**Background**

We sell motion parts online to builders of small machines for labelling, dosing and engraving. They want a brushless servo motor that bolts to a NEMA 23 face and runs from their 230 V servo drives. Our motors travel by parcel, and the returns we fear most are broken connectors and rotors knocked out of place.

**Goals**

- 0.74 N·m continuous, 2.6 N·m peak and 6,000 r/min, which is 465 W at the shaft.
- Smooth turning at a crawl.
- 100 N radial load at the middle of the shaft end, and 40 N axial load either way.
- Absolute position within one turn. The drive reads a resolver or a serial encoder.
- A warning to the drive's overheating input before the winding is harmed.
- A broken connector is replaced without disturbing the winding or the position zero.
- The packed motor survives 50 g along its shaft.

**Constraints**

- Drive: 325 V bus, 2.93 A continuous, 10.6 A peak.
- Face: 38.1 mm pilot, 2 mm high; bolts on a 47.14 mm square; plain 9.525 mm shaft, 20.6 mm long.
- Room: 70 mm wide, 155 mm behind the face, 100 mm above the shaft's axis, connectors included.
- Existing M23 cable sets, eight-place for power and 17-place for signals, tightened by hand. The user chooses which way they leave.
- Mass 1.2 kg.
- IP65 with cables fitted. Air up to 40 °C, with the motor on a 254 mm square aluminium plate. Insulation class F.
- 10,000 a year, at a factory cost of 120 euros.
- The maker is a mid-sized motor works with machining, presswork, moulding, winding, coating and test shops, and regular suppliers of castings, forgings, extrusions, electronics and standard parts.

---

**What the brief comes down to**

The drive fixes the torque constant: 0.74 N·m / 2.93 A = 0.25 N·m/A. At 6,000 r/min that gives a line voltage of 0.25 / √3 × 628 = 91 V before load, well inside a 230 V drive's range. Voltage is easy; heat in a small frame is the hard part.

The radial load acts 10.3 mm in front of the face. With bearings centred 12.5 and 99.5 mm behind it, the front one carries 100 × 109.8 / 87 = 126 N and the rear one 26 N.

In shipping, a rotor of about 0.27 kg at 50 g pushes along the shaft with 0.27 × 50 × 9.81 = 132 N. That is more than the working thrust.

**Fitting the torque into a 60 mm frame**

1. **Direct drive, eight poles, twelve slots.** The torque is needed at the speed the machine uses, so a gearbox would only add length and play. The stator is 52 mm outside with a 27.8 mm bore. Its stack is 114 × 0.35 = 39.9 mm long. Eight poles at 6,000 r/min mean 400 Hz, hence the thin M270-35A sheet.

2. **A one-piece stator, wound by needle.** Separate teeth would take more copper, but twelve joints would then have to hold a round bore at an air gap of 0.45 mm. The one-piece stack needs a 2 mm slot mouth and a 1.2 mm lane for the needle. Each tooth takes 42 turns of 0.5 mm wire, with four teeth in series a phase. The copper loses 3 × 2.93² × 1.6 Ω = 41 W cold; hot, at rated torque, I estimate 56 W.

3. **Magnets in two staggered rows.** Twelve slots and eight poles cog 24 times a turn, every 15°. Two rows 7.5° apart oppose each other's main cogging. One lamination serves both rows: its key stands 3.75° off a pole, and the rear pack goes on turned over. That saves a second press tool. A 0.25 mm stainless sleeve covers the magnets.

4. **Insulation by distance.** PPS insulators 3 mm thick cover the stack's ends, folded liners line the slots, and a moulded wedge shuts each slot. Polyester film alone is only class B, 130 °C, so the liners are a class F laminate of that film between aramid papers. A ring-shaped board on 24 pins joins the coils and makes the star point, so no joints are made by hand among the end turns. FR4 is commonly rated for only 130 °C as well, so the board is polyimide-glass rated for 155 °C.

**Getting the heat out**

5. **The stack is bonded into an aluminium housing.** From 20 to 100 °C the housing's bore grows about (21 − 12) × 10⁻⁶ × 52 × 80 = 0.04 mm more than the steel. A shrink fit would need more interference than that to hold when hot, and would load the wall harder when cold. That wall is only 2.5 mm beside the stack, where the corners are relieved for the mounting bolts. Epoxy in 0.06 mm of play avoids this, and a pin keys the stack against turning.

6. **A resolver, not an encoder.** I expect the housing to reach 100 °C, which is hard on an encoder's electronics. A frameless resolver has none. A PTC bead of 155 °C on each phase feeds the overheating input. A housing at 100 °C also burns a hand: our instructions require a ventilated guard on the machine, the housing bears a hot-surface sign on top, where fingers reach for the cable nuts, and the heat test is run inside such a guard.

**A rotor that stays put**

7. **The front bearing locates, the rear one slides.** The front is a 15 × 28 × 7 bearing. A shoulder and a circlip hold its inner ring. A bell shoulder and a screwed keeper plate hold its outer ring. A spring alone would be cheaper, but the 132 N of a shipping shock would push the rotor back against its 60 N. Behind, an 8 × 22 × 7 bearing slides under that spring, whose 60 N also exceed the 40 N of thrust and so keep play out of the shaft.

8. **The rotor goes in from the front.** The rear bearing is 22 mm across and passes through the 27.8 mm bore and the winding board's 24 mm opening. The shaft is C45. With the seal flush with the pilot, its 14 mm shoulder would take 2.4 mm of the plain 20.6 mm. Seal and front bearing therefore lie 3 mm deeper, which makes the motor as much longer, and the shoulder ends 0.6 mm behind the face, its fillet 0.1 mm behind it. At the root of its end the shaft sees 100 × 10.9 / 84.8 = 13 MPa in bending and 2,600 / 170 = 15 MPa in twist. Even trebled by the notch of its 0.5 mm fillet, these stay well below the 200 MPa or so that C45 endures in reversed bending.

**Connectors that can be replaced**

9. **Angled receptacles on top.** Straight ones at the rear would have to share the 16 mm left behind the cover with their cable plugs. On top, two stand side by side 32 mm apart, and their elbows swivel. Plastic risers 13.7 mm high leave about 27 mm between thread and body for fingers round the cable nut; without them it would be 13 mm.

10. **All external wiring belongs to the rear cover.** Four screws free it. Held 30 mm off, it parts at three keyed plugs and an earth lug. The resolver stays clamped on the rear bell, so its zero is kept.

**Castings for the cost**

11. **Four die castings in A380.** Milled from bar at an assumed 15 minutes each and 60 euros an hour, the bodies would take 60 of the 120 euros. At 10,000 a year dies are worth their price, and only seats, joints and holes are cut. Aluminium also serves heat and mass.

12. **Seals at every joint.** There is a lip seal at the shaft, O-rings on both spigots and a sponge gasket under the cover. Four metal collars set the gasket's squeeze at 35% and earth the cover. The rear bell's screws cross the joint outside its O-ring, so each has its own ring. Every riser has a ring above and below.

**Making**

- Housing, bells and cover: die-cast, then bored, turned or milled, drilled and tapped. All but the front bell are powder coated, with joints and earth faces masked.
- Shaft: turned, milled, induction hardened under the seal, ground between centres.
- Stator and rotor laminations: progressive dies, from strip with bonding varnish.
- Insulators and wedges: PPS-GF40, moulded. Risers and resolver cap: PA6-GF30, moulded.
- Balance rings: turned aluminium. Sleeve: cut from drawn tube. Cross wire: bent stainless wire.
- Keeper and resolver clamps: stamped DC01, zinc plated.
- Gasket, label, hot-surface sign and slot liners: cut on steel-rule dies; the liners are then folded hot.
- Winding board: polyimide-glass, four copper layers.
- Bought: magnets, bearings, seals, springs, resolver, receptacles, plugs, thermistors, pins and screws.

**Assembly**

1. Bond the stator stack, fit liners and insulators, wind, push in the wedges, solder the pins, add thermistors and board, then impregnate.
2. Bond the rotor packs with their magnets, then fit packs, rings and sleeve on the shaft. Magnetise in a fixture that locates on the shaft's flat, and balance.
3. Fit keeper, bearings and circlip, then the front bell.
4. Wire and test the cover on the bench.
5. Bond the stator into the housing from behind. Snap its two sockets into the rear bell and screw the bell on.
6. Guide in the rotor from the front, screw up the front bell and press in the seal.
7. Fit the resolver. Lock the rotor with 2 A of direct current, trim the resolver to zero within its 4° either way, clamp it and bond on its cap.
8. Lay on the gasket, fix the earth lug, push in the plugs and close the cover. Test, then bond on label and hot-surface sign.

Leads of 0.75 mm² carry the phases and earth. Each pigtail has a loop of slack beside or above the resolver, and the earth lead takes its slack below it.

**Check against the brief**

| Target | Verdict |
|---|---|
| 0.74 N·m at 2.93 A | To be tested; estimate 0.8 N·m with hot magnets |
| 2.6 N·m at 10.6 A | To be tested; estimate 2.6 N·m, no reserve; if it falls short, the stack must grow longer |
| 6,000 r/min, 465 W | To be tested; estimate 125 V under load |
| Class F in 40 °C air | Not yet shown: slot liners and winding board are rated for 155 °C, but the leads' insulation and the resin must still be specified for it; temperature to be tested, estimate 146 °C at the end turns |
| Smooth at a crawl | To be tested |
| 100 N radial, 40 N axial | To be tested for bearing life; shaft stress is low and the spring exceeds the thrust |
| Position and overheating signals | Met: resolver and three thermistors; whether these warn in time at peak current is to be tested |
| Connector replaced alone | Met: four screws, three plugs and a lug free the cover, and the resolver stays clamped |
| 50 g along the shaft | To be tested, connectors included; the rotor is held both ways |
| NEMA 23 face and shaft | Met: the pilot is 38.1 × 2 mm, the bolt square 47.14 mm, the shaft is plain for its whole 20.6 mm, and its shoulder ends 0.6 mm behind the face |
| 70 mm wide | Met with both elbows forward, 60 mm; missed with one turned sideways, 86 mm, or both, 110 mm |
| 155 mm behind the face | Met with the elbows forward, 140 mm; missed with either elbow turned to the rear, up to 166 mm |
| 100 mm above the axis | Met: 90 mm |
| M23 cables, direction free | Met, except that an elbow can't point at its neighbour; tightening by hand is to be tried, as the threads are only about 10 mm apart, less the nuts' walls. If fingers can't turn the nuts, the ports must move apart |
| 1.2 kg | Missed: estimate 1.38 kg |
| IP65 | To be tested |
| 120 euros at 10,000 a year | Not costed, which must be done before the dies are ordered; castings, one rotor lamination for both rows and the one-piece stator serve it |

The extra mass is the price of metal bodies and two metal receptacles. The end turns have only 9 K in hand, so a smaller mounting plate means less torque.

Two questions for the buyer: will 1.38 kg do, and may an elbow turned sideways or rearward stand outside the room? If not, 0.18 kg must come out of the motor, and the swivels need stops, which end the free choice of direction.

Where that mass can be spared, and how stops would fit the bought elbows, is still to be worked out; the model that follows has neither change. The buyer's answers must come before the dies are ordered.

design.py (build123d, millimetres) builds the pieces and their assembly, and ends with product, the parts list, where each made piece names the folder of its shop programs. Its other words: bodies: what moves as one, the first standing still; joins: how the copies of a body hold; joints: a tree, each at 0 in the pose drawn; flexible: thin and springy; cables: drawn only; order: each copy with the way it comes from, and how far; show: about six seconds of the product at work; stands: false if it is held, hung or bolted down; mounted: what a wall, door or bench holds; part_of: the larger machine; in_place: wound, tied or threaded where it sits; carries: the load of its use; yearly: how many are made in a year; spec: the ratings, loads, sizes and flows of such a product; drives: what moves each axis; tools: tool points with their payload. Part 1 of 3:

FILE: design.py
"""Brushless servo motor, 60 mm frame with a NEMA 23 face: 230 V, 0.74 N m, resolver, two angled M23 receptacles.

Pieces on the motor's axis are drawn along Z from front to rear, with Y up; angles are as seen from behind.
"""
import functools
import math

from build123d import *


# ---- Frame and die castings
FRAME = 59.5  # across the flange and the rear section
HALF = FRAME / 2  # also the height of the axis
STOCK = 0.5  # on cast faces that are machined
DRAFT = 1  # outside
CORE_DRAFT = 2  # inside
CAST_R, ROOT_R = 2, 0.8  # inside corners along the pull, and at the floor of a pocket
LEAD_IN = 0.5
SPIGOT_L = 4.5  # of the rear bell
SPIGOT_WALL = 2.5
SPIGOT_PLAY, SEAT_PLAY = 0.04, 0.02  # on the diameter of a spigot, and of a sliding seat
CORD = 1.5  # of the O-rings at spigots and risers
GLAND_W, GLAND_DEPTH = 2, 1.15  # O-ring groove, 23% squeeze
GLAND_FROM = 1.2  # from the joint face
DOWEL_D, DOWEL_L = 2.5, 6  # ISO 2338
DOWEL_TIGHT, DOWEL_FREE = 2.48, 2.53  # reamed
M3, M3_CLEAR, M3_PITCH = 3, 3.4, 0.5
M25, M25_CLEAR, M25_PITCH = 2.5, 2.9, 0.45
M3_COUNTERBORE, M3_SUNK = 6.2, 3.1
DRILL_PAST = 1.5  # beyond a blind thread
CORED_HOLE, CORED_DEPTH = 2.3, 6.5  # cast in, ahead of the tap drill
DOWEL_DRILL, DOWEL_ROOM = 2.35, 0.6  # a dowel's hole is reamed so far past its end, and drilled as far again

# ---- Front bell
FLANGE_T = 5
FLANGE_CORNER = 3
FLANGE_DRAFT = 2
MOUNT_PITCH, MOUNT_D = 47.14, 5.4  # NEMA 23
PILOT_D, PILOT_H = 38.1, 2  # NEMA 23
PILOT_STOCK = 0.3
RELIEF_D = 43.7  # three cast arcs round the pilot
RELIEF_DEPTH = 2.2
RELIEF_DRAFT = 5
BRIDGE_W = 3
EJECTOR_D, EJECTOR_CIRCLE, EJECTOR_DEPTH = 4, 32, 0.3
FRONT_SCREW_CIRCLE, FRONT_SCREW_ANGLE = 60, 59
FRONT_DOWEL_ANGLE, FRONT_DOWEL_IN = 31, 2.5
FRONT_REGISTER = 51
SEAL_D, SEAL_OD = 14, 25
SEAL_W, SEAL_Z = 5, 1  # so deep that the shaft's shoulder ends behind the mounting face
SEAL_END = SEAL_Z + SEAL_W
SEAL_LIP_D = 23  # the wall between seal and bearing
FRONT_BEARING = (15, 28, 7)  # 6902
FRONT_BEARING_Z = 9
FRONT_HUB_D, FRONT_WEB = 32.5, 3.8
KEEPER_CIRCLE, KEEPER_BOSS_W, KEEPER_TAP = 36, 6, 7.5
KEEPER_T, KEEPER_BORE, KEEPER_OD, KEEPER_EAR_R = 2, 24.5, 33, 5
KEEPER_STEP_D, KEEPER_STEP = 42, 0.4  # each ear bridges this step from its heel to the outer ring, and clamps a ring of any width from 6.88 to 7
KEEPER_Z = FRONT_BEARING_Z + FRONT_BEARING[2]

# ---- Stator housing
HOUSING_L = 89
BODY_W, BODY_L = 59.2, 76  # the relieved part
BODY_EDGE_R, SHOULDER_R, SEAM_BEVEL = 1.2, 1, 0.4
NOTCH_R, NOTCH_CIRCLE, NOTCH_FLARE = 3.5, 64, 6  # corner reliefs for the mounting bolts
SHOULDER_DRAFT = 2
SHOULDER_TOP, SHOULDER_SIDE = 34.8, 31.5  # heights of the top and of the bevel's lower edge
HOUSING_TOP, HOUSING_SIDE = 36.3, 32
TOP_HALF = 25.3  # half the flat top of the rear section
FOOT_CORNER = 4.5  # lower bevels
REAR_REGISTER = 53
END_ROOM_D, END_ROOM_FROM, END_ROOM_TO = 53.5, 11.5, 23  # a recess round the front end turns
FRONT_TAP, REAR_TAP = 9, 8.5
REAR_SCREW_CIRCLE = 63
SCREW_RING_D, SCREW_RING_CORD, SCREW_RING_DEPTH = 4, 1, 0.8  # these screws cross the joint outside its O-ring, so each has its own, 20% squeeze
SCREW_RING_SEAT = 5.9  # grips the ring by its outside, so that it stays in either way up
REAR_DOWEL_Y, REAR_DOWEL_IN = 31, 2.5
TOP_POCKETS, TOP_POCKET, TOP_POCKET_DEPTH, TOP_POCKET_R = [(14.5, 30), (-14.5, 30)], (22.5, 6.6), 10, 1.5  # cored out of the rear flange
LABEL_L, LABEL_W, LABEL_T = 50, 26, 0.2
SIGN_R = 14  # of the hot-surface sign, from its middle to a corner

# ---- Rear bell
BELL_L = 18
BELL_TOP, BELL_SIDE = 41.8, 36.8
BELL_WALL, BELL_WEB = 2, 2.5
BELL_ROOM_TOP, BELL_ROOM_R = 34.3, 5
REAR_BEARING = (8, 22, 7)  # 608
REAR_BEARING_IN = 2  # behind the bell's joint face
WAVE_OD, WAVE_ID, WAVE_T, WAVE_HIGH, WAVE_GAP = 22, 17.4, 0.3, 1.6, 1.5  # split, so that it clings to the bore; 2.8 high when free, 60 N as fitted against 40 N of thrust
WAVE_LIP_D = 17
REAR_HUB_D, RECESS_D = 31, 31.6  # the recess leaves only the bosses standing round the resolver's collar
WINDOW_CIRCLE, WINDOW_ANGLES, WINDOW_R = 38, (45, 135), 0.5  # the sockets of winding and thermistors snap into these
CLAMP_CIRCLE, CLAMP_ANGLE, CLAMP_BOSS_D, CLAMP_TAP = 37, 90, 6.5, 6
CLAMP_T, CLAMP_D = 2, 10.4  # round, so that it bears however it is turned
CLAMP_STEP_D, CLAMP_STEP = 40, 0.4  # each clamp bridges this step from its heel to the collar, so that its screw always bites
EARTH_AT, EARTH_TAP, EARTH_TURN = (0, -23.2), 6, 145
BOSS_D, SMALL_BOSS_D, ROOM_FOOT_R = 7.5, 6, 6.5

# ---- Rear cover, risers
GASKET_T, GASKET_SQUEEZED, GASKET_W, GASKET_HOLE = 2, 1.3, 3.1, 5  # sponge: 35% squeeze, and 24% on a sheet 0.3 thin
COVER_L = 26
COVER_WALL = 1.5
COVER_CORE_DRAFT = 1.5
COVER_ROOM_TOP = 31  # deep enough to keep the connector screws' holes blind
VAULT_W, VAULT_H = 17, 4  # the roof rises under each port
STOP_D = 4.8  # a collar round each screw stands on the bell and sets the gasket's squeeze
COVER_SCREW_OUT, COVER_SCREW_Y, COVER_SCREW_X, COVER_TAP = 24.2, 14.5, 13, 7.5
COVER_DOWELS, COVER_DOWEL_IN = [(25, 0), (-25, 0)], 2.2
PAD_Y = 38  # the risers' seats
PAD_CORNER = 1
RIB_W, RIB_TOP = 7, 42.2
RIB_HOLLOW_W, RIB_HOLLOW_TOP = 4.2, 38.5
PORT_X = 16
PORT_D, PORT_DEPTH, PORT_CHAMFER = 16, 8, 0.4
RING_D = 19  # bore of the sealing rings above and below the risers
GLAND_BORE = RING_D - 0.2
RISER_W, RISER_H, RISER_R = 24.8, 13.7, 1.5
RISER_DRAFT = 0.5
RISER_BORE, RISER_FLOOR = 18.4, 2
RISER_SPIGOT_D, RISER_SPIGOT_L, RISER_THROAT = 15.7, 1.5, 12.5
LIMITER_D, LIMITER_BORE = 3.6, 2.7  # metal sleeves, moulded in, take the connector screws' force past the plastic
PLUG_PITCH = 19.8  # M23 receptacle flange
PLUG_TAP, PLUG_DRILL_PAST = 4.6, 0.8
WIRE_D, WIRE_EYE_R, WIRE_WRAP = 0.6, 1.6, 190  # the cross wire that bonds both shells

# ---- Shaft
SHAFT_D, SHAFT_OUT = 9.525, 20.6  # NEMA 23: 3/8 by 0.81 inch
SHOULDER_IN, SHAFT_FILLET = 0.6, 0.5  # the fillet too lies behind the mounting face
CENTRE_MOUTH, CENTRE_D, CENTRE_DEPTH = 4.5, 2, 5
TAIL_MOUTH, TAIL_CENTRE_D, TAIL_CENTRE_DEPTH = 3.35, 1.6, 4
JOURNAL_Z = 6.6  # where the front journal begins
JOURNAL_FIT = 0.005  # k5
CLIP_T, CLIP_GROOVE, CLIP_SLOT = 1, 14.3, 1.1  # DIN 471, 15 x 1
COLLAR_D, WAIST_D, SHOULDER_BREAK = 17.5, 10.5, 0.2  # flat out to the 17 and 10 that the bearings ask
SHAFT_CHAMFER = 0.4
KEYWAY_W, KEYWAY_FLOOR = 3, 5.4  # for the keys of both rotor packs; the floor from the axis
TAIL_FLAT, TAIL_FLAT_L = 2.5, 7  # in line with the keyway, so that it clocks the resolver to the magnets

# ---- Stator: 12 slots, 42 turns of 0.5 mm wire a tooth, four teeth in series a phase, in star
LAM_T, LAM_COUNT = 0.35, 114
STACK_L = LAM_T * LAM_COUNT
STACK_IN = 25  # from the housing's front face
STATOR_D, STATOR_BORE, SLOTS = 52, 27.8, 12
TOOTH_W, SHOE_BACK, SLOT_BOTTOM, SLOT_MOUTH, SLOT_R = 3.8, 15.1, 23.6, 2, 0.5
STATOR_BOND = 0.06  # play for epoxy that sets at 80 C: the housing then squeezes by 0.05 at -20 C, and pulls on the bond with 3 MPa at 110 C
PIN_L, PIN_NOTCH_W, PIN_NOTCH_DEPTH, PIN_CLEAR = 4, 2.6, 0.8, 0.1  # a pin under the label keys the stack to the housing
PIN_IN = STACK_IN + STACK_L - 4  # near the seat's mouth, so that the notch finds it as the stack goes in
FIRST_TOOTH = 270  # the others follow anticlockwise
SLOT_PITCH = 360 / SLOTS
CAP_T, CAP_OD, CAP_BORE, CAP_WALL, CAP_H, CAP_TAB_H = 3, 50.4, 28.2, 1.2, 6.5, 5.3  # end insulators: 3 mm of creepage from the end turns to the iron
CAP_DRAFT = 0.5
LINER_T, LINER_PLAY, LINER_LIP = 0.23, 0.02, 1.55  # it slides in ready folded, and the resin fills the play
LINING = LINER_T + LINER_PLAY
LINER_CUFF = CAP_T - LINING  # up to where the turns bend over the insulator
WEDGE_T, WEDGE_WEB, WEDGE_PLAY, WEDGE_LEAD_IN = 1.1, 1.1, 0.02, 1.5  # it laps both lips: 3 mm of creepage from the turns to the shoes
COIL_FROM, COIL_TO, NEEDLE_LANE = SHOE_BACK + LINING + WEDGE_T, 22.6, 1.2
TERMINAL_OD = 51.2  # of the rear insulator and the board
TERMINAL_D, TERMINAL_L, TERMINAL_IN = 1, 9.5, 2.7  # a pin for each end of each coil, moulded in
TERMINAL_R, TERMINAL_ANGLE, TERMINAL_HOLE = 24.1, 7.5, 1.25
KEY_W, KEY_DEPTH, KEY_ANGLES = 2.2, 1.1, (15, 135, 225)  # on the board's three pillars; uneven, so that it fits one way only
BOARD_T, BOARD_BORE, BOARD_UP = 1.6, 24, 10
LEAD_PAD_R, LEAD_PAD_ANGLES, LEAD_HOLE = 15, (15, 37, 59), 1.6  # U, V, W, from the first tooth
TAPE_T, TAPE_W = 0.35, 12  # two turns round the pins and the board's rim, between them and the housing
SENSOR_TEETH, SENSOR_U, SENSOR_D, SENSOR_L = (10, 9, 8), 18.5, 3, 6  # a PTC bead on the end turns of V, U and W
SENSOR_HOLE_R, SENSOR_HOLE_ANGLE, SENSOR_HOLE = 14.5, -18, 2.4  # for their leads, 5 mm from bare copper

# ---- Rotor: 8 poles in two staggered rows
AIR_GAP = 0.45
POLES, STAGGER = 8, 7.5
CORE_LAM_T, PACK_COUNT = 0.5, 40  # two bonded packs
PACK_L = CORE_LAM_T * PACK_COUNT
CORE_AF, CORE_BORE, NIB_H = 21.2, 13, 0.5
CORE_KEY_W, CORE_KEY_TIP = KEYWAY_W - 0.04, KEYWAY_FLOOR + 0.1  # half the stagger off a pole: the rear pack goes on turned over
CORE_HOLE_D, CORE_HOLE_CIRCLE = 2, 17  # for the stacking pins, under the middle of each pole
MAGNET_W, MAGNET_H, MAGNET_CROWN_R, MAGNET_PLAY = 8, 2.5, 9, 0.1
SLEEVE_T = 0.25
SLEEVE_D = round(STATOR_BORE - 2 * AIR_GAP, 1)  # a stock tube
SLEEVE_BORE = SLEEVE_D - 2 * SLEEVE_T
SLEEVE_BOND = 0.25  # play for the epoxy
BALANCE_T, BALANCE_D, BALANCE_BORE, BALANCE_CHAMFER = 3, SLEEVE_BORE - SLEEVE_BOND, CORE_BORE, 0.3
SLEEVE_L = 2 * (PACK_L + BALANCE_T)

# ---- Resolver
RESOLVER_L, RESOLVER_BORE, RESOLVER_PILOT, RESOLVER_COLLAR, RESOLVER_D = 22, 6, 25, 30, 26
RESOLVER_STEP = 2.5  # length of the pilot, and of the collar
RESOLVER_NOTCH_W, RESOLVER_NOTCH_H = 9, 1.8  # the clamps lie in notches of the collar, which clock it and leave 4 degrees of trim either way
RESOLVER_ROTOR_D, RESOLVER_GAP = 14, 0.3
RESOLVER_SOCKET_R, RESOLVER_SOCKET_Z, RESOLVER_SOCKET_H, RESOLVER_SOCKET_ANGLE = 17.4, 14, 7, 170  # the mouth of its socket
BOND = 0.03  # play for the retaining compound
GUARD_WALL, GUARD_GRIP, GUARD_ROOM, GUARD_PLAY = 1.2, 6, 2.2, 0.25  # a bonded cap keeps the leads off the shaft's end

# ---- Keyed plugs and sockets inside the cover: poles along, poles across, pitch
WINDING_POLES, SENSOR_POLES, RESOLVER_POLES = (3, 1, 3), (2, 1, 3), (3, 2, 2)
SOCKET_H, SOCKET_WALL, SOCKET_FLANGE, SOCKET_PLAY = 14, 0.8, 1.2, 0.1
NOSE_L, NOSE_KEY, GRIP_L, CAVITY_L = 5.5, 1, 5, 1.5  # of a plug; one corner of its nose is cut off
LATCH_T, LATCH_W, LATCH_GAP, LATCH_DOWN, BARB = 0.6, 2.4, 0.8, 3, 0.5  # the plug's latch and the socket's ears

# ---- M23 receptacles, measured from the underside of the flange and from the swivel's axis
PLUG_T, NECK_D, NECK_H = 2.5, 24, 9.8
SWIVEL_D, SWIVEL_L, PLUG_BORE = 19.5, 6, 16
KNEE_AF, BARREL_H, BARREL_R = 23.2, 26.2, 12
LAND_W, LAND_H = 10.4, 11.8  # the flat on top
NUT_FROM, NUT_TO, NUT_PROUD = 17, 21, 0.3
THREAD_D = 23  # M23 x 1, for the cable's coupling nut; drawn plain at its major diameter
POWER_NOSE, POWER_FRONT, POWER_SLEEVE_D, POWER_DEPTH = 33, 40, 20, 13
SIGNAL_FRONT, SIGNAL_BORE, SIGNAL_INSERT_D, SIGNAL_DEPTH = 38, 18.4, 16, 8
SIGNAL_KEY_W, SIGNAL_NOTCH = 1.4, 0.6  # the insert's key, and the notch in the shell above it
INSERT_BACK = 20  # where both inserts seat
POWER_SWIVEL, SIGNAL_SWIVEL = 1, 4
LOCK_D, LOCK_L, LOCK_H = 2, 3, 11.8  # set screw of the swivel
POWER_PIN_D, POWER_PIN_R, POWER_PIN_L = 2, 5.9, 10
SPARE_D, SPARE_COLLAR_D, SPARE_COLLAR_H = 1.8, 3.4, 4  # four empty cavities
EARTH_SPRING_T, EARTH_SPRING_W, EARTH_SPRING_L, EARTH_SPRING_BITE = 0.4, 2, 5, 0.2  # from the earth pin to the shell
SIGNAL_PIN_D, SIGNAL_PIN_L = 1, 4
SIGNAL_RINGS = [(6.1, 11, 74), (3.1, 5, 97)]  # radius, places, first angle
SIGNAL_EMPTY = (1, 11, 14, 15)
CRIMP_L = 3  # behind the insert

# ---- Stations behind the mounting face
HOUSING_Z = FLANGE_T
STACK_Z = HOUSING_Z + STACK_IN
STACK_END = STACK_Z + STACK_L
BOARD_Z = STACK_END + BOARD_UP
BELL_Z = HOUSING_Z + HOUSING_L
REAR_BEARING_Z = BELL_Z + REAR_BEARING_IN
BELL_END = BELL_Z + BELL_L
COLLAR_SEAT = BELL_L - RESOLVER_STEP  # in the rear bell
RESOLVER_Z = BELL_Z + COLLAR_SEAT - RESOLVER_STEP
COVER_Z = BELL_END + GASKET_SQUEEZED
PORT_Z = COVER_Z + COVER_L / 2
SHAFT_END = RESOLVER_Z + RESOLVER_L + 1

MIN = (Align.CENTER, Align.CENTER, Align.MIN)


def tan(degrees):
    return math.tan(math.radians(degrees))


def polar(radius, degrees):
    return radius * math.cos(math.radians(degrees)), radius * math.sin(math.radians(degrees))


def circle_of(diameter, count, first=0):
    return [polar(diameter / 2, first + 360 * k / count) for k in range(count)]


def square_of(x, y):
    return [(x, y), (-x, y), (-x, -y), (x, -y)]


MOUNT_HOLES = square_of(MOUNT_PITCH / 2, MOUNT_PITCH / 2)
FRONT_SCREWS = circle_of(FRONT_SCREW_CIRCLE, 4, FRONT_SCREW_ANGLE)
FRONT_DOWEL = polar(FRONT_SCREW_CIRCLE / 2, FRONT_DOWEL_ANGLE)
KEEPER_SCREWS = circle_of(KEEPER_CIRCLE, 3)
REAR_SCREWS = circle_of(REAR_SCREW_CIRCLE, 4, 45)
REAR_DOWEL = (0, REAR_DOWEL_Y)
WINDOWS = [Pos(*polar(WINDOW_CIRCLE / 2, a)) * Rot(0, 0, a - 90) for a in WINDOW_ANGLES]
CLAMP_SCREWS = circle_of(CLAMP_CIRCLE, 3, CLAMP_ANGLE)
COVER_SCREWS = [(side * x, y) for x, y in ((COVER_SCREW_OUT, COVER_SCREW_Y), (COVER_SCREW_X, -COVER_SCREW_OUT)) for side in (1, -1)]
PLUG_HOLES = square_of(PLUG_PITCH / 2, PLUG_PITCH / 2)
TEETH = [FIRST_TOOTH + SLOT_PITCH * k for k in range(SLOTS)]
COIL_STARTS = [polar(TERMINAL_R, a - TERMINAL_ANGLE) for a in TEETH]
COIL_ENDS = [polar(TERMINAL_R, a + TERMINAL_ANGLE) for a in TEETH]
BOARD_KEYS = [Rot(0, 0, FIRST_TOOTH + a) * Pos(TERMINAL_OD / 2, 0) for a in KEY_ANGLES]
LEAD_PADS = [polar(LEAD_PAD_R, FIRST_TOOTH + a) for a in LEAD_PAD_ANGLES]
POWER_PINS = [polar(POWER_PIN_R, a) for a in (60, 0, -60)] + [(0, 0)]  # U, V, W, earth
SIGNAL_PLACES = [p for r, n, first in SIGNAL_RINGS for p in circle_of(2 * r, n, first)] + [(0, 0)]
SIGNAL_PINS = [p for k, p in enumerate(SIGNAL_PLACES) if k not in SIGNAL_EMPTY]


def turned(points, mode=Mode.ADD):
    """Revolves an outline of (radius, z) about Z, in the part that is being built."""
    with BuildSketch(Plane.XZ) as outline:
        Polygon(*points, align=None)
    return revolve(outline.sketch, axis=Axis.Z, mode=mode)


def blind_holes(plane, places, d, depth, drill=None, past=DRILL_PAST):
    """Holes into the plane's face. A tapped one is drawn at its major diameter, with the tap drill's hole beyond."""
    with Locations(plane), Locations(*places):
        Cylinder(d / 2, depth, align=(Align.CENTER, Align.CENTER, Align.MAX), mode=Mode.SUBTRACT)
        if drill:
            Cylinder(drill / 2, depth + past, align=(Align.CENTER, Align.CENTER, Align.MAX), mode=Mode.SUBTRACT)


def dowel_holes(plane, places, d, dowel_in):
    blind_holes(plane, places, d, dowel_in + DOWEL_ROOM)
    blind_holes(plane, places, DOWEL_DRILL, dowel_in + 2 * DOWEL_ROOM)


def front_face(z):
    """A face that looks forward; its x and y are given by behind()."""
    return Plane((0, 0, z), x_dir=(1, 0, 0), z_dir=(0, 0, -1))


def behind(places):
    return [(x, -y) for x, y in places]


def rear_outline(top, side, inset=0.0):
    """The rear section's outline: a square with a raised top and four bevels."""
    half, foot = HALF - inset, HALF - FOOT_CORNER - inset / 2
    right = [(foot, -half), (half, -foot), (half, side), (TOP_HALF - inset / 2, top)]
    return right + [(-x, y) for x, y in reversed(right)]


def spigot_outline(register, face, way, long=SPIGOT_L):
    """Radius and z along a bell's spigot, from its joint face to its end."""
    r, floor = (register - SPIGOT_PLAY) / 2, register / 2 - GLAND_DEPTH
    steps = [(r, 0), (r, GLAND_FROM), (floor, GLAND_FROM), (floor, GLAND_FROM + GLAND_W), (r, GLAND_FROM + GLAND_W), (r, long - LEAD_IN), (r - LEAD_IN, long)]
    return [(radius, face + way * z) for radius, z in steps]


def sharp_corners(sketch):
    """The corners at which two edges of a sketch meet at an angle."""
    ends = [(e.position_at(t), e.tangent_at(t)) for e in sketch.edges() for t in (0, 1)]
    ways = lambda corner: [way for place, way in ends if (place - Vector(corner)).length < 1e-4]
    return [v for v in sketch.vertices() if len(ways(v)) == 2 and ways(v)[0].cross(ways(v)[1]).length > 0.05]


def cored(section, mouth, floor, angle):
    """The steel that forms a pocket from its mouth to its floor: drafted, and rounded at its tip."""
    with BuildPart(mode=Mode.PRIVATE) as steel:
        extrude(section.moved(Pos(0, 0, mouth)), amount=floor - mouth)
        draft([f for f in steel.faces() if abs(f.normal_at().Z) < 0.1], Plane((0, 0, mouth), z_dir=(0, 0, floor - mouth)), angle)
        fillet(steel.edges().group_by(Axis.Z)[-1 if floor > mouth else 0], ROOT_R)
    return steel.part


def flange_outline(inset):
    half, flat = HALF - inset, HALF - FLANGE_CORNER - inset * tan(22.5)
    right = [(flat, -half), (half, -flat), (half, flat), (flat, half)]
    return right + [(-x, y) for x, y in reversed(right)]


# ==== Front bell
@functools.cache
def front_bell_casting():
    back, hub_end = FLANGE_T + STOCK, KEEPER_Z + STOCK
    seal_r, lip_r, seat_r = SEAL_OD / 2 - STOCK, SEAL_LIP_D / 2 - STOCK, FRONT_BEARING[1] / 2 - STOCK
    pilot_r, spigot_r, lean = PILOT_D / 2 + PILOT_STOCK, FRONT_REGISTER / 2 + PILOT_STOCK, tan(RELIEF_DRAFT)
    with BuildPart() as bell:
        for z in (-STOCK, back):
            with BuildSketch(Plane.XY.offset(z)):
                Polygon(*flange_outline(z * tan(FLANGE_DRAFT)), align=None)
        loft(ruled=True)
        with BuildPart(mode=Mode.SUBTRACT) as relief:  # round the pilot, less its three bridges
            turned([(pilot_r - STOCK * lean, -STOCK), (RELIEF_D / 2 + STOCK * lean, -STOCK), (RELIEF_D / 2 - RELIEF_DEPTH * lean, RELIEF_DEPTH), (pilot_r + RELIEF_DEPTH * lean, RELIEF_DEPTH)])
            fillet(relief.edges().group_by(Axis.Z)[-1], ROOT_R)
            with PolarLocations(RELIEF_D / 2, 3):
                Box(4 * BRIDGE_W, BRIDGE_W, 4 * RELIEF_DEPTH, mode=Mode.SUBTRACT)
        turned([(0, -PILOT_H), (pilot_r - PILOT_H * lean, -PILOT_H), (pilot_r - STOCK * lean, -STOCK), (0, -STOCK)])
        blind_holes(front_face(-PILOT_H), circle_of(EJECTOR_CIRCLE, 4), EJECTOR_D, EJECTOR_DEPTH)
        turned([(0, back), (spigot_r + (hub_end - back) * tan(CORE_DRAFT), back), (spigot_r, hub_end), (0, hub_end)])
        with BuildSketch(mode=Mode.PRIVATE) as pockets:  # between hub and spigot, parted by the keeper's three bosses
            Circle(FRONT_REGISTER / 2 - SPIGOT_WALL)
            Circle(FRONT_HUB_D / 2, mode=Mode.SUBTRACT)
            with Locations(*[Rot(0, 0, 120 * k) * Pos(KEEPER_CIRCLE / 2, 0) for k in range(3)]):
                Rectangle(KEEPER_CIRCLE / 2, KEEPER_BOSS_W, mode=Mode.SUBTRACT)
            fillet(pockets.vertices(), CAST_R)
        add([cored(pocket, hub_end, FRONT_WEB, 2 * CORE_DRAFT) for pocket in pockets.faces()], mode=Mode.SUBTRACT)
        core = tan(CORE_DRAFT)
        turned([(0, -PILOT_H), (seal_r + (SEAL_END + PILOT_H) * core, -PILOT_H), (seal_r, SEAL_END - STOCK), (lip_r, SEAL_END - STOCK), (lip_r + 4 * core, FRONT_BEARING_Z + STOCK),
                (seat_r, FRONT_BEARING_Z + STOCK), (seat_r + FRONT_BEARING[2] * core, hub_end), (0, hub_end)], Mode.SUBTRACT)
    return bell.part


FRONT_BELL_FACE = [(PILOT_D / 2 - LEAD_IN, -PILOT_H), (PILOT_D / 2, LEAD_IN - PILOT_H), (PILOT_D / 2, 0)]
FRONT_BELL_SPIGOT = spigot_outline(FRONT_REGISTER, FLANGE_T, 1, KEEPER_Z - FLANGE_T)
FRONT_BELL_SEAL = [(SEAL_OD / 2 + 0.2, -PILOT_H), (SEAL_OD / 2, LEAD_IN - PILOT_H), (SEAL_OD / 2, SEAL_END), (SEAL_LIP_D / 2, SEAL_END)]
FRONT_BELL_SEAT = [(KEEPER_STEP_D / 2, KEEPER_Z), (KEEPER_STEP_D / 2, KEEPER_Z - KEEPER_STEP), (FRONT_BEARING[1] / 2 + LEAD_IN, KEEPER_Z - KEEPER_STEP),
                   (FRONT_BEARING[1] / 2, KEEPER_Z - KEEPER_STEP - LEAD_IN), (FRONT_BEARING[1] / 2, FRONT_BEARING_Z), (SEAL_LIP_D / 2, FRONT_BEARING_Z)]


def make_front_bell():
    with BuildPart() as bell:
        add(front_bell_casting())
        turned([*FRONT_BELL_FACE, (FRAME, 0), (FRAME, -PILOT_H)], Mode.SUBTRACT)
        turned([(FRAME, FLANGE_T), *FRONT_BELL_SPIGOT, (0, KEEPER_Z), (0, FRAME), (FRAME, FRAME)], Mode.SUBTRACT)
        turned([(0, -PILOT_H), *FRONT_BELL_SEAL, *reversed(FRONT_BELL_SEAT), (0, KEEPER_Z)], Mode.SUBTRACT)
        with Locations(*MOUNT_HOLES):
            Hole(MOUNT_D / 2)
        with Locations(front_face(0)), Locations(*behind(FRONT_SCREWS)):
            CounterBoreHole(M3_CLEAR / 2, M3_COUNTERBORE / 2, M3_SUNK)
        blind_holes(Plane.XY.offset(KEEPER_Z), KEEPER_SCREWS, M3, KEEPER_TAP, M3 - M3_PITCH)
        dowel_holes(Plane.XY.offset(FLANGE_T), [FRONT_DOWEL], DOWEL_FREE, FRONT_DOWEL_IN)
    return bell.part


def make_bearing_keeper():
    with BuildPart() as keeper:
        with BuildSketch() as plate:
            Circle(KEEPER_OD / 2)
            with PolarLocations(KEEPER_CIRCLE / 2 - 1.5, 3):
                SlotCenterToCenter(3, 2 * KEEPER_EAR_R)
            fillet(sharp_corners(plate), 2)
            Circle(KEEPER_BORE / 2, mode=Mode.SUBTRACT)
            with Locations(*KEEPER_SCREWS):
                Circle(M3_CLEAR / 2, mode=Mode.SUBTRACT)
        extrude(amount=KEEPER_T)
    return keeper.part


# ==== Stator housing
def body_section():
    """A square with a flared, round-bottomed notch in each corner."""
    centre = NOTCH_CIRCLE / 2 / math.sqrt(2)
    apex = centre - NOTCH_R / math.sin(math.radians(45 + NOTCH_FLARE)) / math.sqrt(2)
    arm = apex - (BODY_W / 2 - apex) * tan(NOTCH_FLARE)
    quarter = [Vector(BODY_W / 2, arm), Vector(apex, apex), Vector(arm, BODY_W / 2)]
    with BuildSketch() as section:
        Polygon(*[p.rotate(Axis.Z, 90 * k) for k in range(4) for p in quarter], align=None)
        inner = [v for v in section.vertices() if abs(abs(v.X) - abs(v.Y)) < 0.01]
        fillet(inner, NOTCH_R)
        fillet([v for v in section.vertices() if max(abs(v.X), abs(v.Y)) > BODY_W / 2 - 0.01], BODY_EDGE_R)
    return section.sketch


@functools.cache
def housing_casting():
    end, body = HOUSING_L + STOCK, body_section()
    with BuildPart() as housing:
        with BuildSketch(Plane.XY.offset(-STOCK)):
            Polygon(*rear_outline(HALF + 1, HALF - 1), align=None)
        with BuildSketch(Plane.XY.offset(BODY_L - 3)):
            Polygon(*rear_outline(SHOULDER_TOP, SHOULDER_SIDE), align=None)
        with BuildSketch(Plane.XY.offset(end)):
            Polygon(*rear_outline(HOUSING_TOP, HOUSING_SIDE), align=None)
        loft(ruled=True)
        with BuildPart(mode=Mode.SUBTRACT) as relief:  # all round the body, back to the drafted shoulder
            turned([(0, -FRAME), (FRAME, -FRAME), (FRAME, BODY_L + HALF * tan(SHOULDER_DRAFT)), (0, BODY_L - HALF * tan(SHOULDER_DRAFT))])
            extrude(body, amount=HOUSING_L, both=True, mode=Mode.SUBTRACT)
            fillet([e for e in relief.edges() if e.bounding_box().min.Z > BODY_L - 1 and e.bounding_box().max.Z < BODY_L + 0.5], SHOULDER_R)
        chamfer(housing.edges().group_by(Axis.Z)[0], STOCK + SEAM_BEVEL)  # the seam behind the flange
        with BuildSketch(mode=Mode.PRIVATE) as pockets:
            with Locations(*TOP_POCKETS):
                Rectangle(*TOP_POCKET)
            Circle(REAR_REGISTER / 2 + SPIGOT_WALL, mode=Mode.SUBTRACT)
            fillet(pockets.vertices(), TOP_POCKET_R)
        add([cored(pocket, end, HOUSING_L - TOP_POCKET_DEPTH, CORE_DRAFT) for pocket in pockets.faces()], mode=Mode.SUBTRACT)
        with Locations(*[(x, y, HOUSING_L - CORED_DEPTH) for x, y in REAR_SCREWS]):  # cored for the tap drill
            Cone(CORED_HOLE / 2 - CORED_DEPTH * tan(DRAFT), CORED_HOLE / 2, CORED_DEPTH + STOCK, align=MIN, mode=Mode.SUBTRACT)
        waist = STATOR_D / 2 - 1.2  # where the two cores meet
        turned([(0, -STOCK), (FRONT_REGISTER / 2 - 0.25, -STOCK), (waist - 0.3, STACK_IN + STOCK), (waist + 0.15, STACK_IN + STOCK), (STATOR_D / 2 - 0.3, STACK_IN + STACK_L + 2),
                (REAR_REGISTER / 2 - 0.75, STACK_IN + STACK_L + 2.5), (REAR_REGISTER / 2 - 0.25, end), (0, end)], Mode.SUBTRACT)
    return housing.part


HOUSING_BORE = [(REAR_REGISTER / 2 + LEAD_IN, HOUSING_L), (REAR_REGISTER / 2, HOUSING_L - 2 * LEAD_IN), (REAR_REGISTER / 2, STACK_IN + STACK_L + 3), (STATOR_D / 2, STACK_IN + STACK_L + 1),
                (STATOR_D / 2, STACK_IN), (FRONT_REGISTER / 2, STACK_IN)]
HOUSING_END_ROOM = [(FRONT_REGISTER / 2, END_ROOM_TO), (END_ROOM_D / 2, END_ROOM_TO), (END_ROOM_D / 2, END_ROOM_FROM), (FRONT_REGISTER / 2, END_ROOM_FROM)]
HOUSING_MOUTH = [(FRONT_REGISTER / 2 + LEAD_IN, 0), (FRONT_REGISTER / 2, 2 * LEAD_IN)]


def make_stator_housing():
    with BuildPart() as housing:
        add(housing_casting())
        turned([(0, -1), (FRAME, -1), (FRAME, 0), *HOUSING_MOUTH, *reversed(HOUSING_BORE + HOUSING_END_ROOM), (FRAME, HOUSING_L), (FRAME, HOUSING_L + 1), (0, HOUSING_L + 1)], Mode.SUBTRACT)
        blind_holes(front_face(0), behind(FRONT_SCREWS), M3, FRONT_TAP, M3 - M3_PITCH)
        dowel_holes(front_face(0), behind([FRONT_DOWEL]), DOWEL_TIGHT, DOWEL_L - FRONT_DOWEL_IN)
        blind_holes(Plane.XY.offset(HOUSING_L), REAR_SCREWS, M3, REAR_TAP, M3 - M3_PITCH)
        blind_holes(Plane.XY.offset(HOUSING_L), REAR_SCREWS, SCREW_RING_SEAT, SCREW_RING_DEPTH)
        dowel_holes(Plane.XY.offset(HOUSING_L), [REAR_DOWEL], DOWEL_TIGHT, DOWEL_L - REAR_DOWEL_IN)
        blind_holes(Plane((-BODY_W / 2, 0, PIN_IN), z_dir=(-1, 0, 0)), [(0, 0)], DOWEL_TIGHT, PIN_L)
    return housing.part


def make_rating_label():
    with BuildPart() as label:
        with BuildSketch():
            RectangleRounded(LABEL_L, LABEL_W, 2)
        extrude(amount=LABEL_T)
    return label.part


def make_hot_surface_sign():
    with BuildPart() as sign:
        with BuildSketch() as triangle:
            RegularPolygon(SIGN_R, 3, rotation=90)
            fillet(triangle.vertices(), 2)
        extrude(amount=LABEL_T)
    return sign.part


# ==== Rear bell
def room_section(half, roof, roof_r, small_bosses, rib=False):
    """The room inside the rear bell or cover, under a roof given from its corner inward, less the bosses on its walls."""
    with BuildSketch() as room:
        Polygon((half, -half), *roof, *[(-x, y) for x, y in reversed(roof)], (-half, -half), align=None)
        fillet(room.vertices().group_by(Axis.Y)[0], ROOM_FOOT_R)
        fillet([v for v in sharp_corners(room) if abs(v.X) > half - 0.01], roof_r)
        for places, d in ((COVER_SCREWS, BOSS_D), (small_bosses, SMALL_BOSS_D)):
            with Locations(*[Pos(x, y) * Rot(0, 0, 90 * round(math.degrees(math.atan2(y, x)) / 90)) * Pos(BOSS_D / 2, 0) for x, y in places]):
                SlotCenterToCenter(BOSS_D, d, mode=Mode.SUBTRACT)
        if rib:
            with Locations((0, RIB_HOLLOW_TOP / 2)):
                SlotOverall(RIB_HOLLOW_TOP, RIB_HOLLOW_W, rotation=90)
        fillet(sharp_corners(room), CAST_R)
    return room.sketch


def socket_size(poles):
    """Along and across a socket's body."""
    along, across, pitch = poles
    return along * pitch + 2 * SOCKET_WALL, across * pitch + 2 * SOCKET_WALL


def window_section(poles):
    """The panel cut-out of a socket, with room for its two ears."""
    long, wide = socket_size(poles)
    with BuildSketch(mode=Mode.PRIVATE) as window:
        RectangleRounded(long + 2 * (LATCH_T + 2 * SOCKET_PLAY), wide + 2 * SOCKET_PLAY, WINDOW_R)
    return window.sketch


WAVE_SEAT = REAR_BEARING_IN + REAR_BEARING[2] + WAVE_HIGH
PILOT_FLOOR = COLLAR_SEAT - RESOLVER_STEP - 0.5


@functools.cache
def rear_bell_casting():
    end, core = BELL_L + STOCK, tan(CORE_DRAFT)
    room = room_section(HALF - BELL_WALL, [(HALF - BELL_WALL, BELL_ROOM_TOP)], BELL_ROOM_R, [*COVER_DOWELS, REAR_DOWEL, EARTH_AT])
    seat_r, lip_r, pilot_r = REAR_BEARING[1] / 2 - STOCK, WAVE_LIP_D / 2 - STOCK, RESOLVER_PILOT / 2 - STOCK
    with BuildPart() as bell:
        with BuildSketch(Plane.XY.offset(-STOCK)):
            Polygon(*rear_outline(HOUSING_TOP - 0.2, HOUSING_SIDE - 0.2, end * tan(DRAFT)), align=None)
        with BuildSketch(Plane.XY.offset(end)):
            Polygon(*rear_outline(BELL_TOP, BELL_SIDE), align=None)
        loft(ruled=True)
        with BuildSketch(mode=Mode.PRIVATE) as pocket:  # round the hub, which carries the bosses of three clamps
            add(room)
            Circle(REAR_HUB_D / 2, mode=Mode.SUBTRACT)
            with Locations(*[Rot(0, 0, CLAMP_ANGLE + 120 * k) * Pos(CLAMP_CIRCLE / 2 - 2, 0) for k in range(3)]):
                SlotCenterToCenter(4, CLAMP_BOSS_D, mode=Mode.SUBTRACT)
            fillet(sharp_corners(pocket), CAST_R)
        add(cored(pocket.sketch, end, BELL_WEB, CORE_DRAFT), mode=Mode.SUBTRACT)
        outer, inner, lean = REAR_REGISTER / 2 + PILOT_STOCK, REAR_REGISTER / 2 - SPIGOT_WALL, SPIGOT_L * 2 * core
        turned([(inner - lean, -STOCK), (outer + lean, -STOCK), (outer, -SPIGOT_L - STOCK), (inner, -SPIGOT_L - STOCK)])
        fillet([e for e in bell.edges().filter_by(GeomType.CIRCLE) if math.isclose(e.radius, inner - lean)], ROOT_R)
        turned([(0, -STOCK), (seat_r + WAVE_SEAT * core / 2, -STOCK), (seat_r - WAVE_SEAT * core / 2, WAVE_SEAT - STOCK), (lip_r, WAVE_SEAT - STOCK), (lip_r + 3 * core, PILOT_FLOOR + STOCK),
                (pilot_r, PILOT_FLOOR + STOCK), (pilot_r + 3 * core, COLLAR_SEAT + STOCK), (REAR_HUB_D / 2 - 1.5, COLLAR_SEAT + STOCK), (REAR_HUB_D / 2 - 1.4, end), (0, end)], Mode.SUBTRACT)
        for place, poles in zip(WINDOWS, (WINDING_POLES, SENSOR_POLES)):
            extrude(Pos(0, 0, -STOCK) * place * window_section(poles), amount=STOCK + BELL_WEB + ROOT_R, taper=-CORE_DRAFT, mode=Mode.SUBTRACT)
    return bell.part


SLIDING_SEAT_R, RESOLVER_SEAT_R = (REAR_BEARING[1] + SEAT_PLAY) / 2, (RESOLVER_PILOT + SEAT_PLAY) / 2  # H7
REAR_BELL_SEAT = [(SLIDING_SEAT_R + LEAD_IN, -STOCK), (SLIDING_SEAT_R, 0), (SLIDING_SEAT_R, WAVE_SEAT), (WAVE_LIP_D / 2, WAVE_SEAT)]
REAR_BELL_RECESS = [(CLAMP_STEP_D / 2, BELL_L), (CLAMP_STEP_D / 2, BELL_L - CLAMP_STEP), (RECESS_D / 2, BELL_L - CLAMP_STEP), (RECESS_D / 2, COLLAR_SEAT),
                    (RESOLVER_SEAT_R + 0.3, COLLAR_SEAT), (RESOLVER_SEAT_R, COLLAR_SEAT - 0.3), (RESOLVER_SEAT_R, PILOT_FLOOR), (WAVE_LIP_D / 2, PILOT_FLOOR)]


def make_rear_bell():
    spigot_bore = REAR_REGISTER / 2 - SPIGOT_WALL - 0.3
    with BuildPart() as bell:
        add(rear_bell_casting())
        turned([(FRAME, 0), *spigot_outline(REAR_REGISTER, 0, -1), (spigot_bore, -SPIGOT_L), (spigot_bore, -FRAME), (FRAME, -FRAME)], Mode.SUBTRACT)
        turned([(0, -STOCK), *REAR_BELL_SEAT, *reversed(REAR_BELL_RECESS), (FRAME, BELL_L), (FRAME, FRAME), (0, FRAME)], Mode.SUBTRACT)
        rear = Plane.XY.offset(BELL_L)
        blind_holes(Plane.XY.offset(BELL_WEB), REAR_SCREWS, M3_CLEAR, BELL_WEB)
        dowel_holes(front_face(0), behind([REAR_DOWEL]), DOWEL_FREE, REAR_DOWEL_IN)
        blind_holes(rear, COVER_SCREWS, M3, COVER_TAP, M3 - M3_PITCH)
        blind_holes(rear, [EARTH_AT], M3, EARTH_TAP, M3 - M3_PITCH)
        blind_holes(rear, CLAMP_SCREWS, M25, CLAMP_TAP, M25 - M25_PITCH)
        dowel_holes(rear, COVER_DOWELS, DOWEL_TIGHT, DOWEL_L - GASKET_SQUEEZED - COVER_DOWEL_IN)
    return bell.part


def make_resolver_clamp():
    with BuildPart() as clamp:
        Cylinder(CLAMP_D / 2, CLAMP_T, align=MIN)
        Hole(M25_CLEAR / 2)
    return clamp.part


def make_resolver_cap():
    """Bonded on the resolver as far as its rim, which lies at z = 0; under the cover it can't come off."""
    bore, rim, wall = (RESOLVER_D + GUARD_PLAY) / 2, RESOLVER_PILOT / 2 - 1.5, GUARD_WALL
    with BuildPart() as cap:
        turned([(0, GUARD_ROOM), (rim - GUARD_ROOM, GUARD_ROOM), (rim, 0), (bore, 0), (bore, -GUARD_GRIP / 2), (bore + 0.1, LEAD_IN - GUARD_GRIP), (bore + 0.4, -GUARD_GRIP),
                (bore + wall + GUARD_GRIP * tan(DRAFT), -GUARD_GRIP), (bore + wall, wall / 2), (bore + wall / 2, wall), (rim + wall / 2, wall), (rim - GUARD_ROOM + wall / 2, GUARD_ROOM + wall), (0, GUARD_ROOM + wall)])
    return cap.part


# ==== Rear cover
def cover_outline(inset, pad, rib_half, rib_top):
    half, foot = HALF - inset, HALF - FOOT_CORNER - inset / 2
    right = [(foot, -half), (half, -foot), (half, pad - PAD_CORNER - STOCK), (half - PAD_CORNER, pad), (rib_half, pad), (rib_half - 0.3, rib_top)]
    return right + [(-x, y) for x, y in reversed(right)]


COVER_MOUTH = -GASKET_SQUEEZED - STOCK  # as cast


@functools.cache
def rear_cover_casting():
    lean, foot, crown = (COVER_L - COVER_MOUTH) * tan(DRAFT), VAULT_W / 2, VAULT_W / 2 - VAULT_H
    vault = [(PORT_X + dx, COVER_ROOM_TOP + dy) for dx, dy in ((foot, 0), (crown, VAULT_H), (-crown, VAULT_H), (-foot, 0))]
    room = room_section(HALF - COVER_WALL, [(HALF - COVER_WALL, COVER_ROOM_TOP), *vault], CAST_R, COVER_DOWELS, rib=True)
    with BuildPart() as cover:
        for z, inset in ((COVER_MOUTH, 0), (COVER_L, lean)):
            with BuildSketch(Plane.XY.offset(z)):
                Polygon(*cover_outline(inset, PAD_Y + 0.3 + lean - inset, RIB_W / 2 + 0.6 + lean - inset, RIB_TOP - inset), align=None)
        loft(ruled=True)
        chamfer(cover.edges().group_by(Axis.Z)[-1], LEAD_IN / 2)
        add(cored(room, COVER_MOUTH, COVER_L - COVER_WALL, COVER_CORE_DRAFT), mode=Mode.SUBTRACT)
    return cover.part


def pad_plane(side):
    return Plane((side * PORT_X, PAD_Y, COVER_L / 2), x_dir=(-1, 0, 0), z_dir=(0, 1, 0))


def make_rear_cover():
    with BuildPart() as cover:
        add(rear_cover_casting())
        split(bisect_by=Plane.XY)
        with Locations(*[(x, y, -GASKET_SQUEEZED) for x, y in COVER_SCREWS]):
            Cylinder(STOP_D / 2, GASKET_SQUEEZED, align=MIN)
        for side in (1, -1):
            with Locations((side * (RIB_W + FRAME) / 2, PAD_Y + RISER_H / 2, COVER_L / 2)):
                Box(FRAME, RISER_H, 2 * COVER_L, mode=Mode.SUBTRACT)
            with BuildSketch(pad_plane(side)):  # groove of the sealing ring
                Circle(GLAND_BORE / 2 + GLAND_W)
                Circle(GLAND_BORE / 2, mode=Mode.SUBTRACT)
            extrude(amount=-GLAND_DEPTH, mode=Mode.SUBTRACT)
            with Locations(pad_plane(side)):
                CounterSinkHole(PORT_D / 2, PORT_D / 2 + PORT_CHAMFER, PORT_DEPTH, 90)
            blind_holes(pad_plane(side), PLUG_HOLES, M25, PLUG_TAP, M25 - M25_PITCH, PLUG_DRILL_PAST)
        with Locations(Plane.XY.offset(COVER_L)), Locations(*COVER_SCREWS):
            CounterBoreHole(M3_CLEAR / 2, M3_COUNTERBORE / 2, M3_SUNK)
        dowel_holes(front_face(0), behind(COVER_DOWELS), DOWEL_FREE, COVER_DOWEL_IN)
    return cover.part


def make_cover_gasket():
    with BuildPart() as gasket:
        with BuildSketch() as sheet:
            Polygon(*rear_outline(BELL_TOP - 0.2, BELL_SIDE - 0.2), align=None)
            with BuildSketch(mode=Mode.SUBTRACT) as opening:
                Polygon(*rear_outline(BELL_ROOM_TOP, BELL_ROOM_TOP - GASKET_W, GASKET_W), align=None)
                for places, d in ((COVER_SCREWS, GASKET_HOLE), (COVER_DOWELS, M3)):
                    with Locations(*places):
                        Circle(d / 2 + GASKET_W, mode=Mode.SUBTRACT)
                fillet(sharp_corners(opening), GASKET_T)
            with Locations(*COVER_SCREWS):
                Circle(GASKET_HOLE / 2, mode=Mode.SUBTRACT)
            with Locations(*COVER_DOWELS):
                Circle(M3 / 2, mode=Mode.SUBTRACT)
        extrude(amount=GASKET_T)
    return gasket.part


def make_riser():
    lean = tan(RISER_DRAFT)
    with BuildPart() as riser:
        with BuildSketch():
            RectangleRounded(RISER_W, RISER_W, RISER_R)
        extrude(amount=RISER_H, taper=RISER_DRAFT)
        turned([(0, 0), (RISER_SPIGOT_D / 2, 0), (RISER_SPIGOT_D / 2 - 0.05, 0.4 - RISER_SPIGOT_L), (RISER_SPIGOT_D / 2 - 0.4, -RISER_SPIGOT_L), (0, -RISER_SPIGOT_L)])
        turned([(0, -RISER_SPIGOT_L), (RISER_THROAT / 2, -RISER_SPIGOT_L), (RISER_THROAT / 2 + 0.05, RISER_FLOOR - 1), (RISER_BORE / 2 - RISER_H * lean, RISER_FLOOR + 1), (RISER_BORE / 2, RISER_H), (0, RISER_H)], Mode.SUBTRACT)
        with Locations(*PLUG_HOLES):
            Hole(LIMITER_D / 2)
    return riser.part


WIRE_SPAN = 2 * PORT_X - PLUG_PITCH  # between the two inner screws


def make_cross_wire():
    with BuildPart() as wire:
        with BuildLine() as path:
            CenterArc((-WIRE_SPAN / 2, 0), WIRE_EYE_R, 270 - WIRE_WRAP, WIRE_WRAP)
            Line((-WIRE_SPAN / 2, -WIRE_EYE_R), (WIRE_SPAN / 2, -WIRE_EYE_R))
            CenterArc((WIRE_SPAN / 2, 0), WIRE_EYE_R, 270, WIRE_WRAP)
        with BuildSketch(Plane(path.wire() @ 0, z_dir=path.wire() % 0)):
            Circle(WIRE_D / 2)
        sweep(path=path.wire())
    return wire.part


# ==== Stator
def on_tooth(u, v, side=1):
    """A point u along and v beside the tooth next to the slot that lies on +X."""
    x, y, _ = Vector(u, -v).rotate(Axis.Z, SLOT_PITCH / 2)
    return x, side * y


def slot_corners(inset, lip):
    """One side of a slot, inset from the iron: the end of the lip, the shoe's corner and the bottom's corner."""
    flank, half = TOOTH_W / 2 + inset, math.radians(SLOT_PITCH / 2)
    bottom = (SLOT_BOTTOM - inset - flank * math.sin(half)) / math.cos(half)
    return [on_tooth(SHOE_BACK + inset, lip), on_tooth(SHOE_BACK + inset, flank), on_tooth(bottom, flank)]


def slot_section():
    half = math.radians(SLOT_PITCH / 2)
    side = slot_corners(0, (SHOE_BACK * math.sin(half) - SLOT_MOUTH / 2) / math.cos(half))
    side = [(STATOR_BORE / 2 - 1, SLOT_MOUTH / 2), *side]
    with BuildSketch() as slot:
        Polygon(*[(x, -y) for x, y in side], *reversed(side), align=None)
        fillet([v for v in slot.vertices() if abs(v.Y) > SLOT_MOUTH / 2 + 0.01], SLOT_R)
    return slot.sketch


def pin_notch():
    """Behind the tooth that lies under the label."""
    with BuildSketch(mode=Mode.PRIVATE) as notch:
        with Locations(Rot(0, 0, 180 - FIRST_TOOTH) * Pos(STATOR_D / 2 - PIN_NOTCH_DEPTH, 0)):
            RectangleRounded(1.5 * PIN_NOTCH_DEPTH, PIN_NOTCH_W, 0.2, align=(Align.MIN, Align.CENTER))
    return notch.sketch


def make_stator_lamination():
    slot = slot_section()
    with BuildPart() as lamination:
        with BuildSketch():
            Circle((STATOR_D - STATOR_BOND) / 2)
            Circle(STATOR_BORE / 2, mode=Mode.SUBTRACT)
            add(pin_notch(), mode=Mode.SUBTRACT)
            with PolarLocations(0, SLOTS, SLOT_PITCH / 2):
                add(slot, mode=Mode.SUBTRACT)
        extrude(amount=LAM_T)
    return lamination.part


LINER_L = STACK_L + 2 * LINER_CUFF


def make_slot_liner():
    outer, inner = (slot_corners(inset, TOOTH_W / 2 + LINER_LIP) for inset in (LINER_PLAY, LINING))
    side = outer[::-1] + inner
    with BuildPart() as liner:
        with BuildSketch() as section:
            Polygon(*side, *[(x, -y) for x, y in reversed(side)], align=None)
            for corners, radius in ((outer[1:], SLOT_R - LINER_PLAY), (inner[1:], SLOT_R - LINING)):
                fillet([v for v in section.vertices() if any(math.dist((v.X, abs(v.Y)), c) < 0.01 for c in corners)], radius)
        extrude(section.sketch, amount=LINER_L, dir=(0, 0, 1))
    return liner.part


WEDGE_EDGE = on_tooth(COIL_FROM - WEDGE_PLAY, TOOTH_W / 2 + LINING + WEDGE_PLAY)  # where it is widest

def make_slot_wedge():
    """Shuts the slot behind the liner's lips; its web fills the needle's lane and parts the two phases."""
    half, under = math.radians(SLOT_PITCH / 2), SHOE_BACK + LINING + WEDGE_PLAY
    heel, root = on_tooth(under, TOOTH_W / 2 + LINING + WEDGE_PLAY), (COIL_FROM - WEDGE_PLAY - WEDGE_WEB / 2 * math.sin(half)) / math.cos(half)
    side = [heel, WEDGE_EDGE, (root, WEDGE_WEB / 2), (COIL_TO, WEDGE_WEB / 2 - (COIL_TO - root) * tan(DRAFT))]
    ends = [(0, LINER_L / 2), (WEDGE_EDGE[0], LINER_L / 2), (COIL_TO, LINER_L / 2 - WEDGE_LEAD_IN)]
    with BuildPart() as wedge:
        with BuildSketch() as section:
            Polygon((under / math.cos(half), 0), *[(x, -y) for x, y in side], *reversed(side), align=None)
            fillet(section.vertices().group_by(Axis.X)[0], SLOT_R - LINING)
        extrude(amount=LINER_L / 2, both=True)
        with BuildSketch(Plane.XZ):
            Polygon(*[(x, -z) for x, z in ends], *reversed(ends), align=None)
        extrude(amount=TOOTH_W, both=True, mode=Mode.INTERSECT)
    return wedge.part


def insulator_floor(outside):
    """Covers the ends of teeth and yoke; a tab on each shoe keeps the turns out of the bore and off the wedges' way."""
    slot = slot_section()
    with BuildPart(mode=Mode.PRIVATE) as floor:
        with BuildSketch() as star:
            Circle(outside / 2)
            Circle(CAP_BORE / 2, mode=Mode.SUBTRACT)
            with PolarLocations(0, SLOTS, SLOT_PITCH / 2):
                add(slot, mode=Mode.SUBTRACT)
        extrude(amount=CAP_T)
        with BuildSketch():
            add(star.sketch)
            RegularPolygon(COIL_FROM, SLOTS, major_radius=False, rotation=SLOT_PITCH / 2, mode=Mode.INTERSECT)
        extrude(amount=CAP_TAB_H)
    return floor.part


CAP_LEAN = (CAP_H - CAP_T) * tan(CAP_DRAFT)


def make_end_insulator():
    wall_r = CAP_OD / 2 - CAP_WALL
    with BuildPart() as cap:
        add(insulator_floor(CAP_OD))
        turned([(wall_r, CAP_T), (CAP_OD / 2, CAP_T), (CAP_OD / 2 - CAP_LEAN, CAP_H), (wall_r + CAP_LEAN, CAP_H)])
    return cap.part


def make_terminal_insulator():
    """The rear insulator: its wall backs the coils and holds their 24 pins, and three pillars carry the board."""
    rim = TERMINAL_OD / 2
    with BuildPart() as cap:
        add(insulator_floor(TERMINAL_OD))
        with BuildPart() as wall:
            turned([(0, CAP_T), (rim, CAP_T), (rim - CAP_LEAN, CAP_H), (0, CAP_H)])
            with BuildSketch(Plane.XY.offset(CAP_T)):
                RegularPolygon(COIL_TO, SLOTS, major_radius=False, rotation=SLOT_PITCH / 2)
            extrude(amount=CAP_H - CAP_T, taper=-CAP_DRAFT, mode=Mode.SUBTRACT)
        pillar, key = (CAP_H, BOARD_UP - CAP_H, 2 * KEY_DEPTH - 0.3, KEY_W + 0.2, CAP_DRAFT), (BOARD_UP, BOARD_T, KEY_DEPTH - 0.2, KEY_W, 0)
        for z, high, deep, wide, lean in (pillar, key):
            with BuildSketch(Plane.XY.offset(z)):
                with Locations(*[place * Pos(-0.15, 0) for place in BOARD_KEYS]):
                    Rectangle(deep, wide, align=(Align.MAX, Align.CENTER))
            extrude(amount=high, taper=lean)
        blind_holes(Plane.XY.offset(CAP_H), COIL_STARTS + COIL_ENDS, TERMINAL_D, TERMINAL_IN)
    return cap.part


def make_terminal_pin():
    with BuildPart() as pin:  # pointed, so that the board finds all 24 at once
        turned([(0, 0), (TERMINAL_D / 2, 0), (TERMINAL_D / 2, TERMINAL_L - 0.8), (0.1, TERMINAL_L), (0, TERMINAL_L)])
    return pin.part


def make_terminal_tape():
    with BuildPart() as tape:
        Cylinder(TERMINAL_OD / 2 + TAPE_T, TAPE_W, align=MIN)
        Hole(TERMINAL_OD / 2)
    return tape.part


def coil_build(u):
    """How thick the turns lie beside the tooth, u from the motor's axis."""
    return u * tan(SLOT_PITCH / 2) - NEEDLE_LANE / 2 / math.cos(math.radians(SLOT_PITCH / 2)) - TOOTH_W / 2 - LINING


def make_coil():
    wide, long = TOOTH_W + 2 * LINING, STACK_L + 2 * CAP_T
    with BuildPart() as coil:
        for u in (COIL_FROM, COIL_TO):
            with BuildSketch(Plane.YZ.offset(u)):
                RectangleRounded(wide + 2 * coil_build(u), long + 2 * coil_build(u), coil_build(u) + LINING)
        loft(ruled=True)
        with BuildSketch(Plane.YZ):
            RectangleRounded(wide, long, LINING)
        extrude(amount=STATOR_D / 2, mode=Mode.SUBTRACT)
    return coil.part


def make_winding_board():
    sensor_hole = polar(SENSOR_HOLE_R, FIRST_TOOTH + SENSOR_HOLE_ANGLE)
    with BuildPart() as board:
        with BuildSketch():
            Circle(TERMINAL_OD / 2)
            Circle(BOARD_BORE / 2, mode=Mode.SUBTRACT)
            with Locations(*BOARD_KEYS):
                RectangleRounded(2 * KEY_DEPTH + 0.4, KEY_W + 0.4, 0.5, mode=Mode.SUBTRACT)
            for places, d in ((COIL_STARTS + COIL_ENDS, TERMINAL_HOLE), (LEAD_PADS, LEAD_HOLE), ([sensor_hole], SENSOR_HOLE)):
                with Locations(*places):
                    Circle(d / 2, mode=Mode.SUBTRACT)
        extrude(amount=BOARD_T)
    return board.part


def make_thermistor():
    """One of the three beads in series, in its two sleeves; it lies along Y."""
    with BuildPart() as sensor:
        Cylinder(SENSOR_D / 2, SENSOR_L, rotation=(90, 0, 0))
        fillet(sensor.edges().filter_by(GeomType.CIRCLE), SENSOR_D / 4)
    return sensor.part


# ==== Rotor
CORE_END = STACK_Z + 2 * PACK_L + BALANCE_T + 1  # of the packs' seat


def shaft_steps():
    """Diameter, start and end of each step of the shaft, from the front."""
    core_z = STACK_Z - BALANCE_T
    ends = [(SHAFT_D, SHOULDER_IN), (SEAL_D, JOURNAL_Z), (FRONT_BEARING[0] + JOURNAL_FIT, FRONT_BEARING_Z + FRONT_BEARING[2]), (COLLAR_D, core_z),
            (CORE_BORE - BOND, CORE_END), (WAIST_D, REAR_BEARING_Z), (REAR_BEARING[0] + JOURNAL_FIT, RESOLVER_Z), (RESOLVER_BORE - BOND, SHAFT_END)]
    return [(d, start, end) for (d, end), start in zip(ends, [-SHAFT_OUT] + [end for _, end in ends])]


def shaft_outline(steps):
    """Radius and z along the shaft, with a chamfer where a step leads in."""
    points = []
    for k, (d, start, end) in enumerate(steps):
        c = SHOULDER_BREAK if d in (COLLAR_D, WAIST_D) else SHAFT_CHAMFER
        rises, falls = k == 0 or steps[k - 1][0] < d, k == len(steps) - 1 or steps[k + 1][0] < d
        points += [(d / 2 - c, start), (d / 2, start + c)] if rises else [(d / 2, start)]
        points += [(d / 2, end - c), (d / 2 - c, end)] if falls else [(d / 2, end)]
    return points
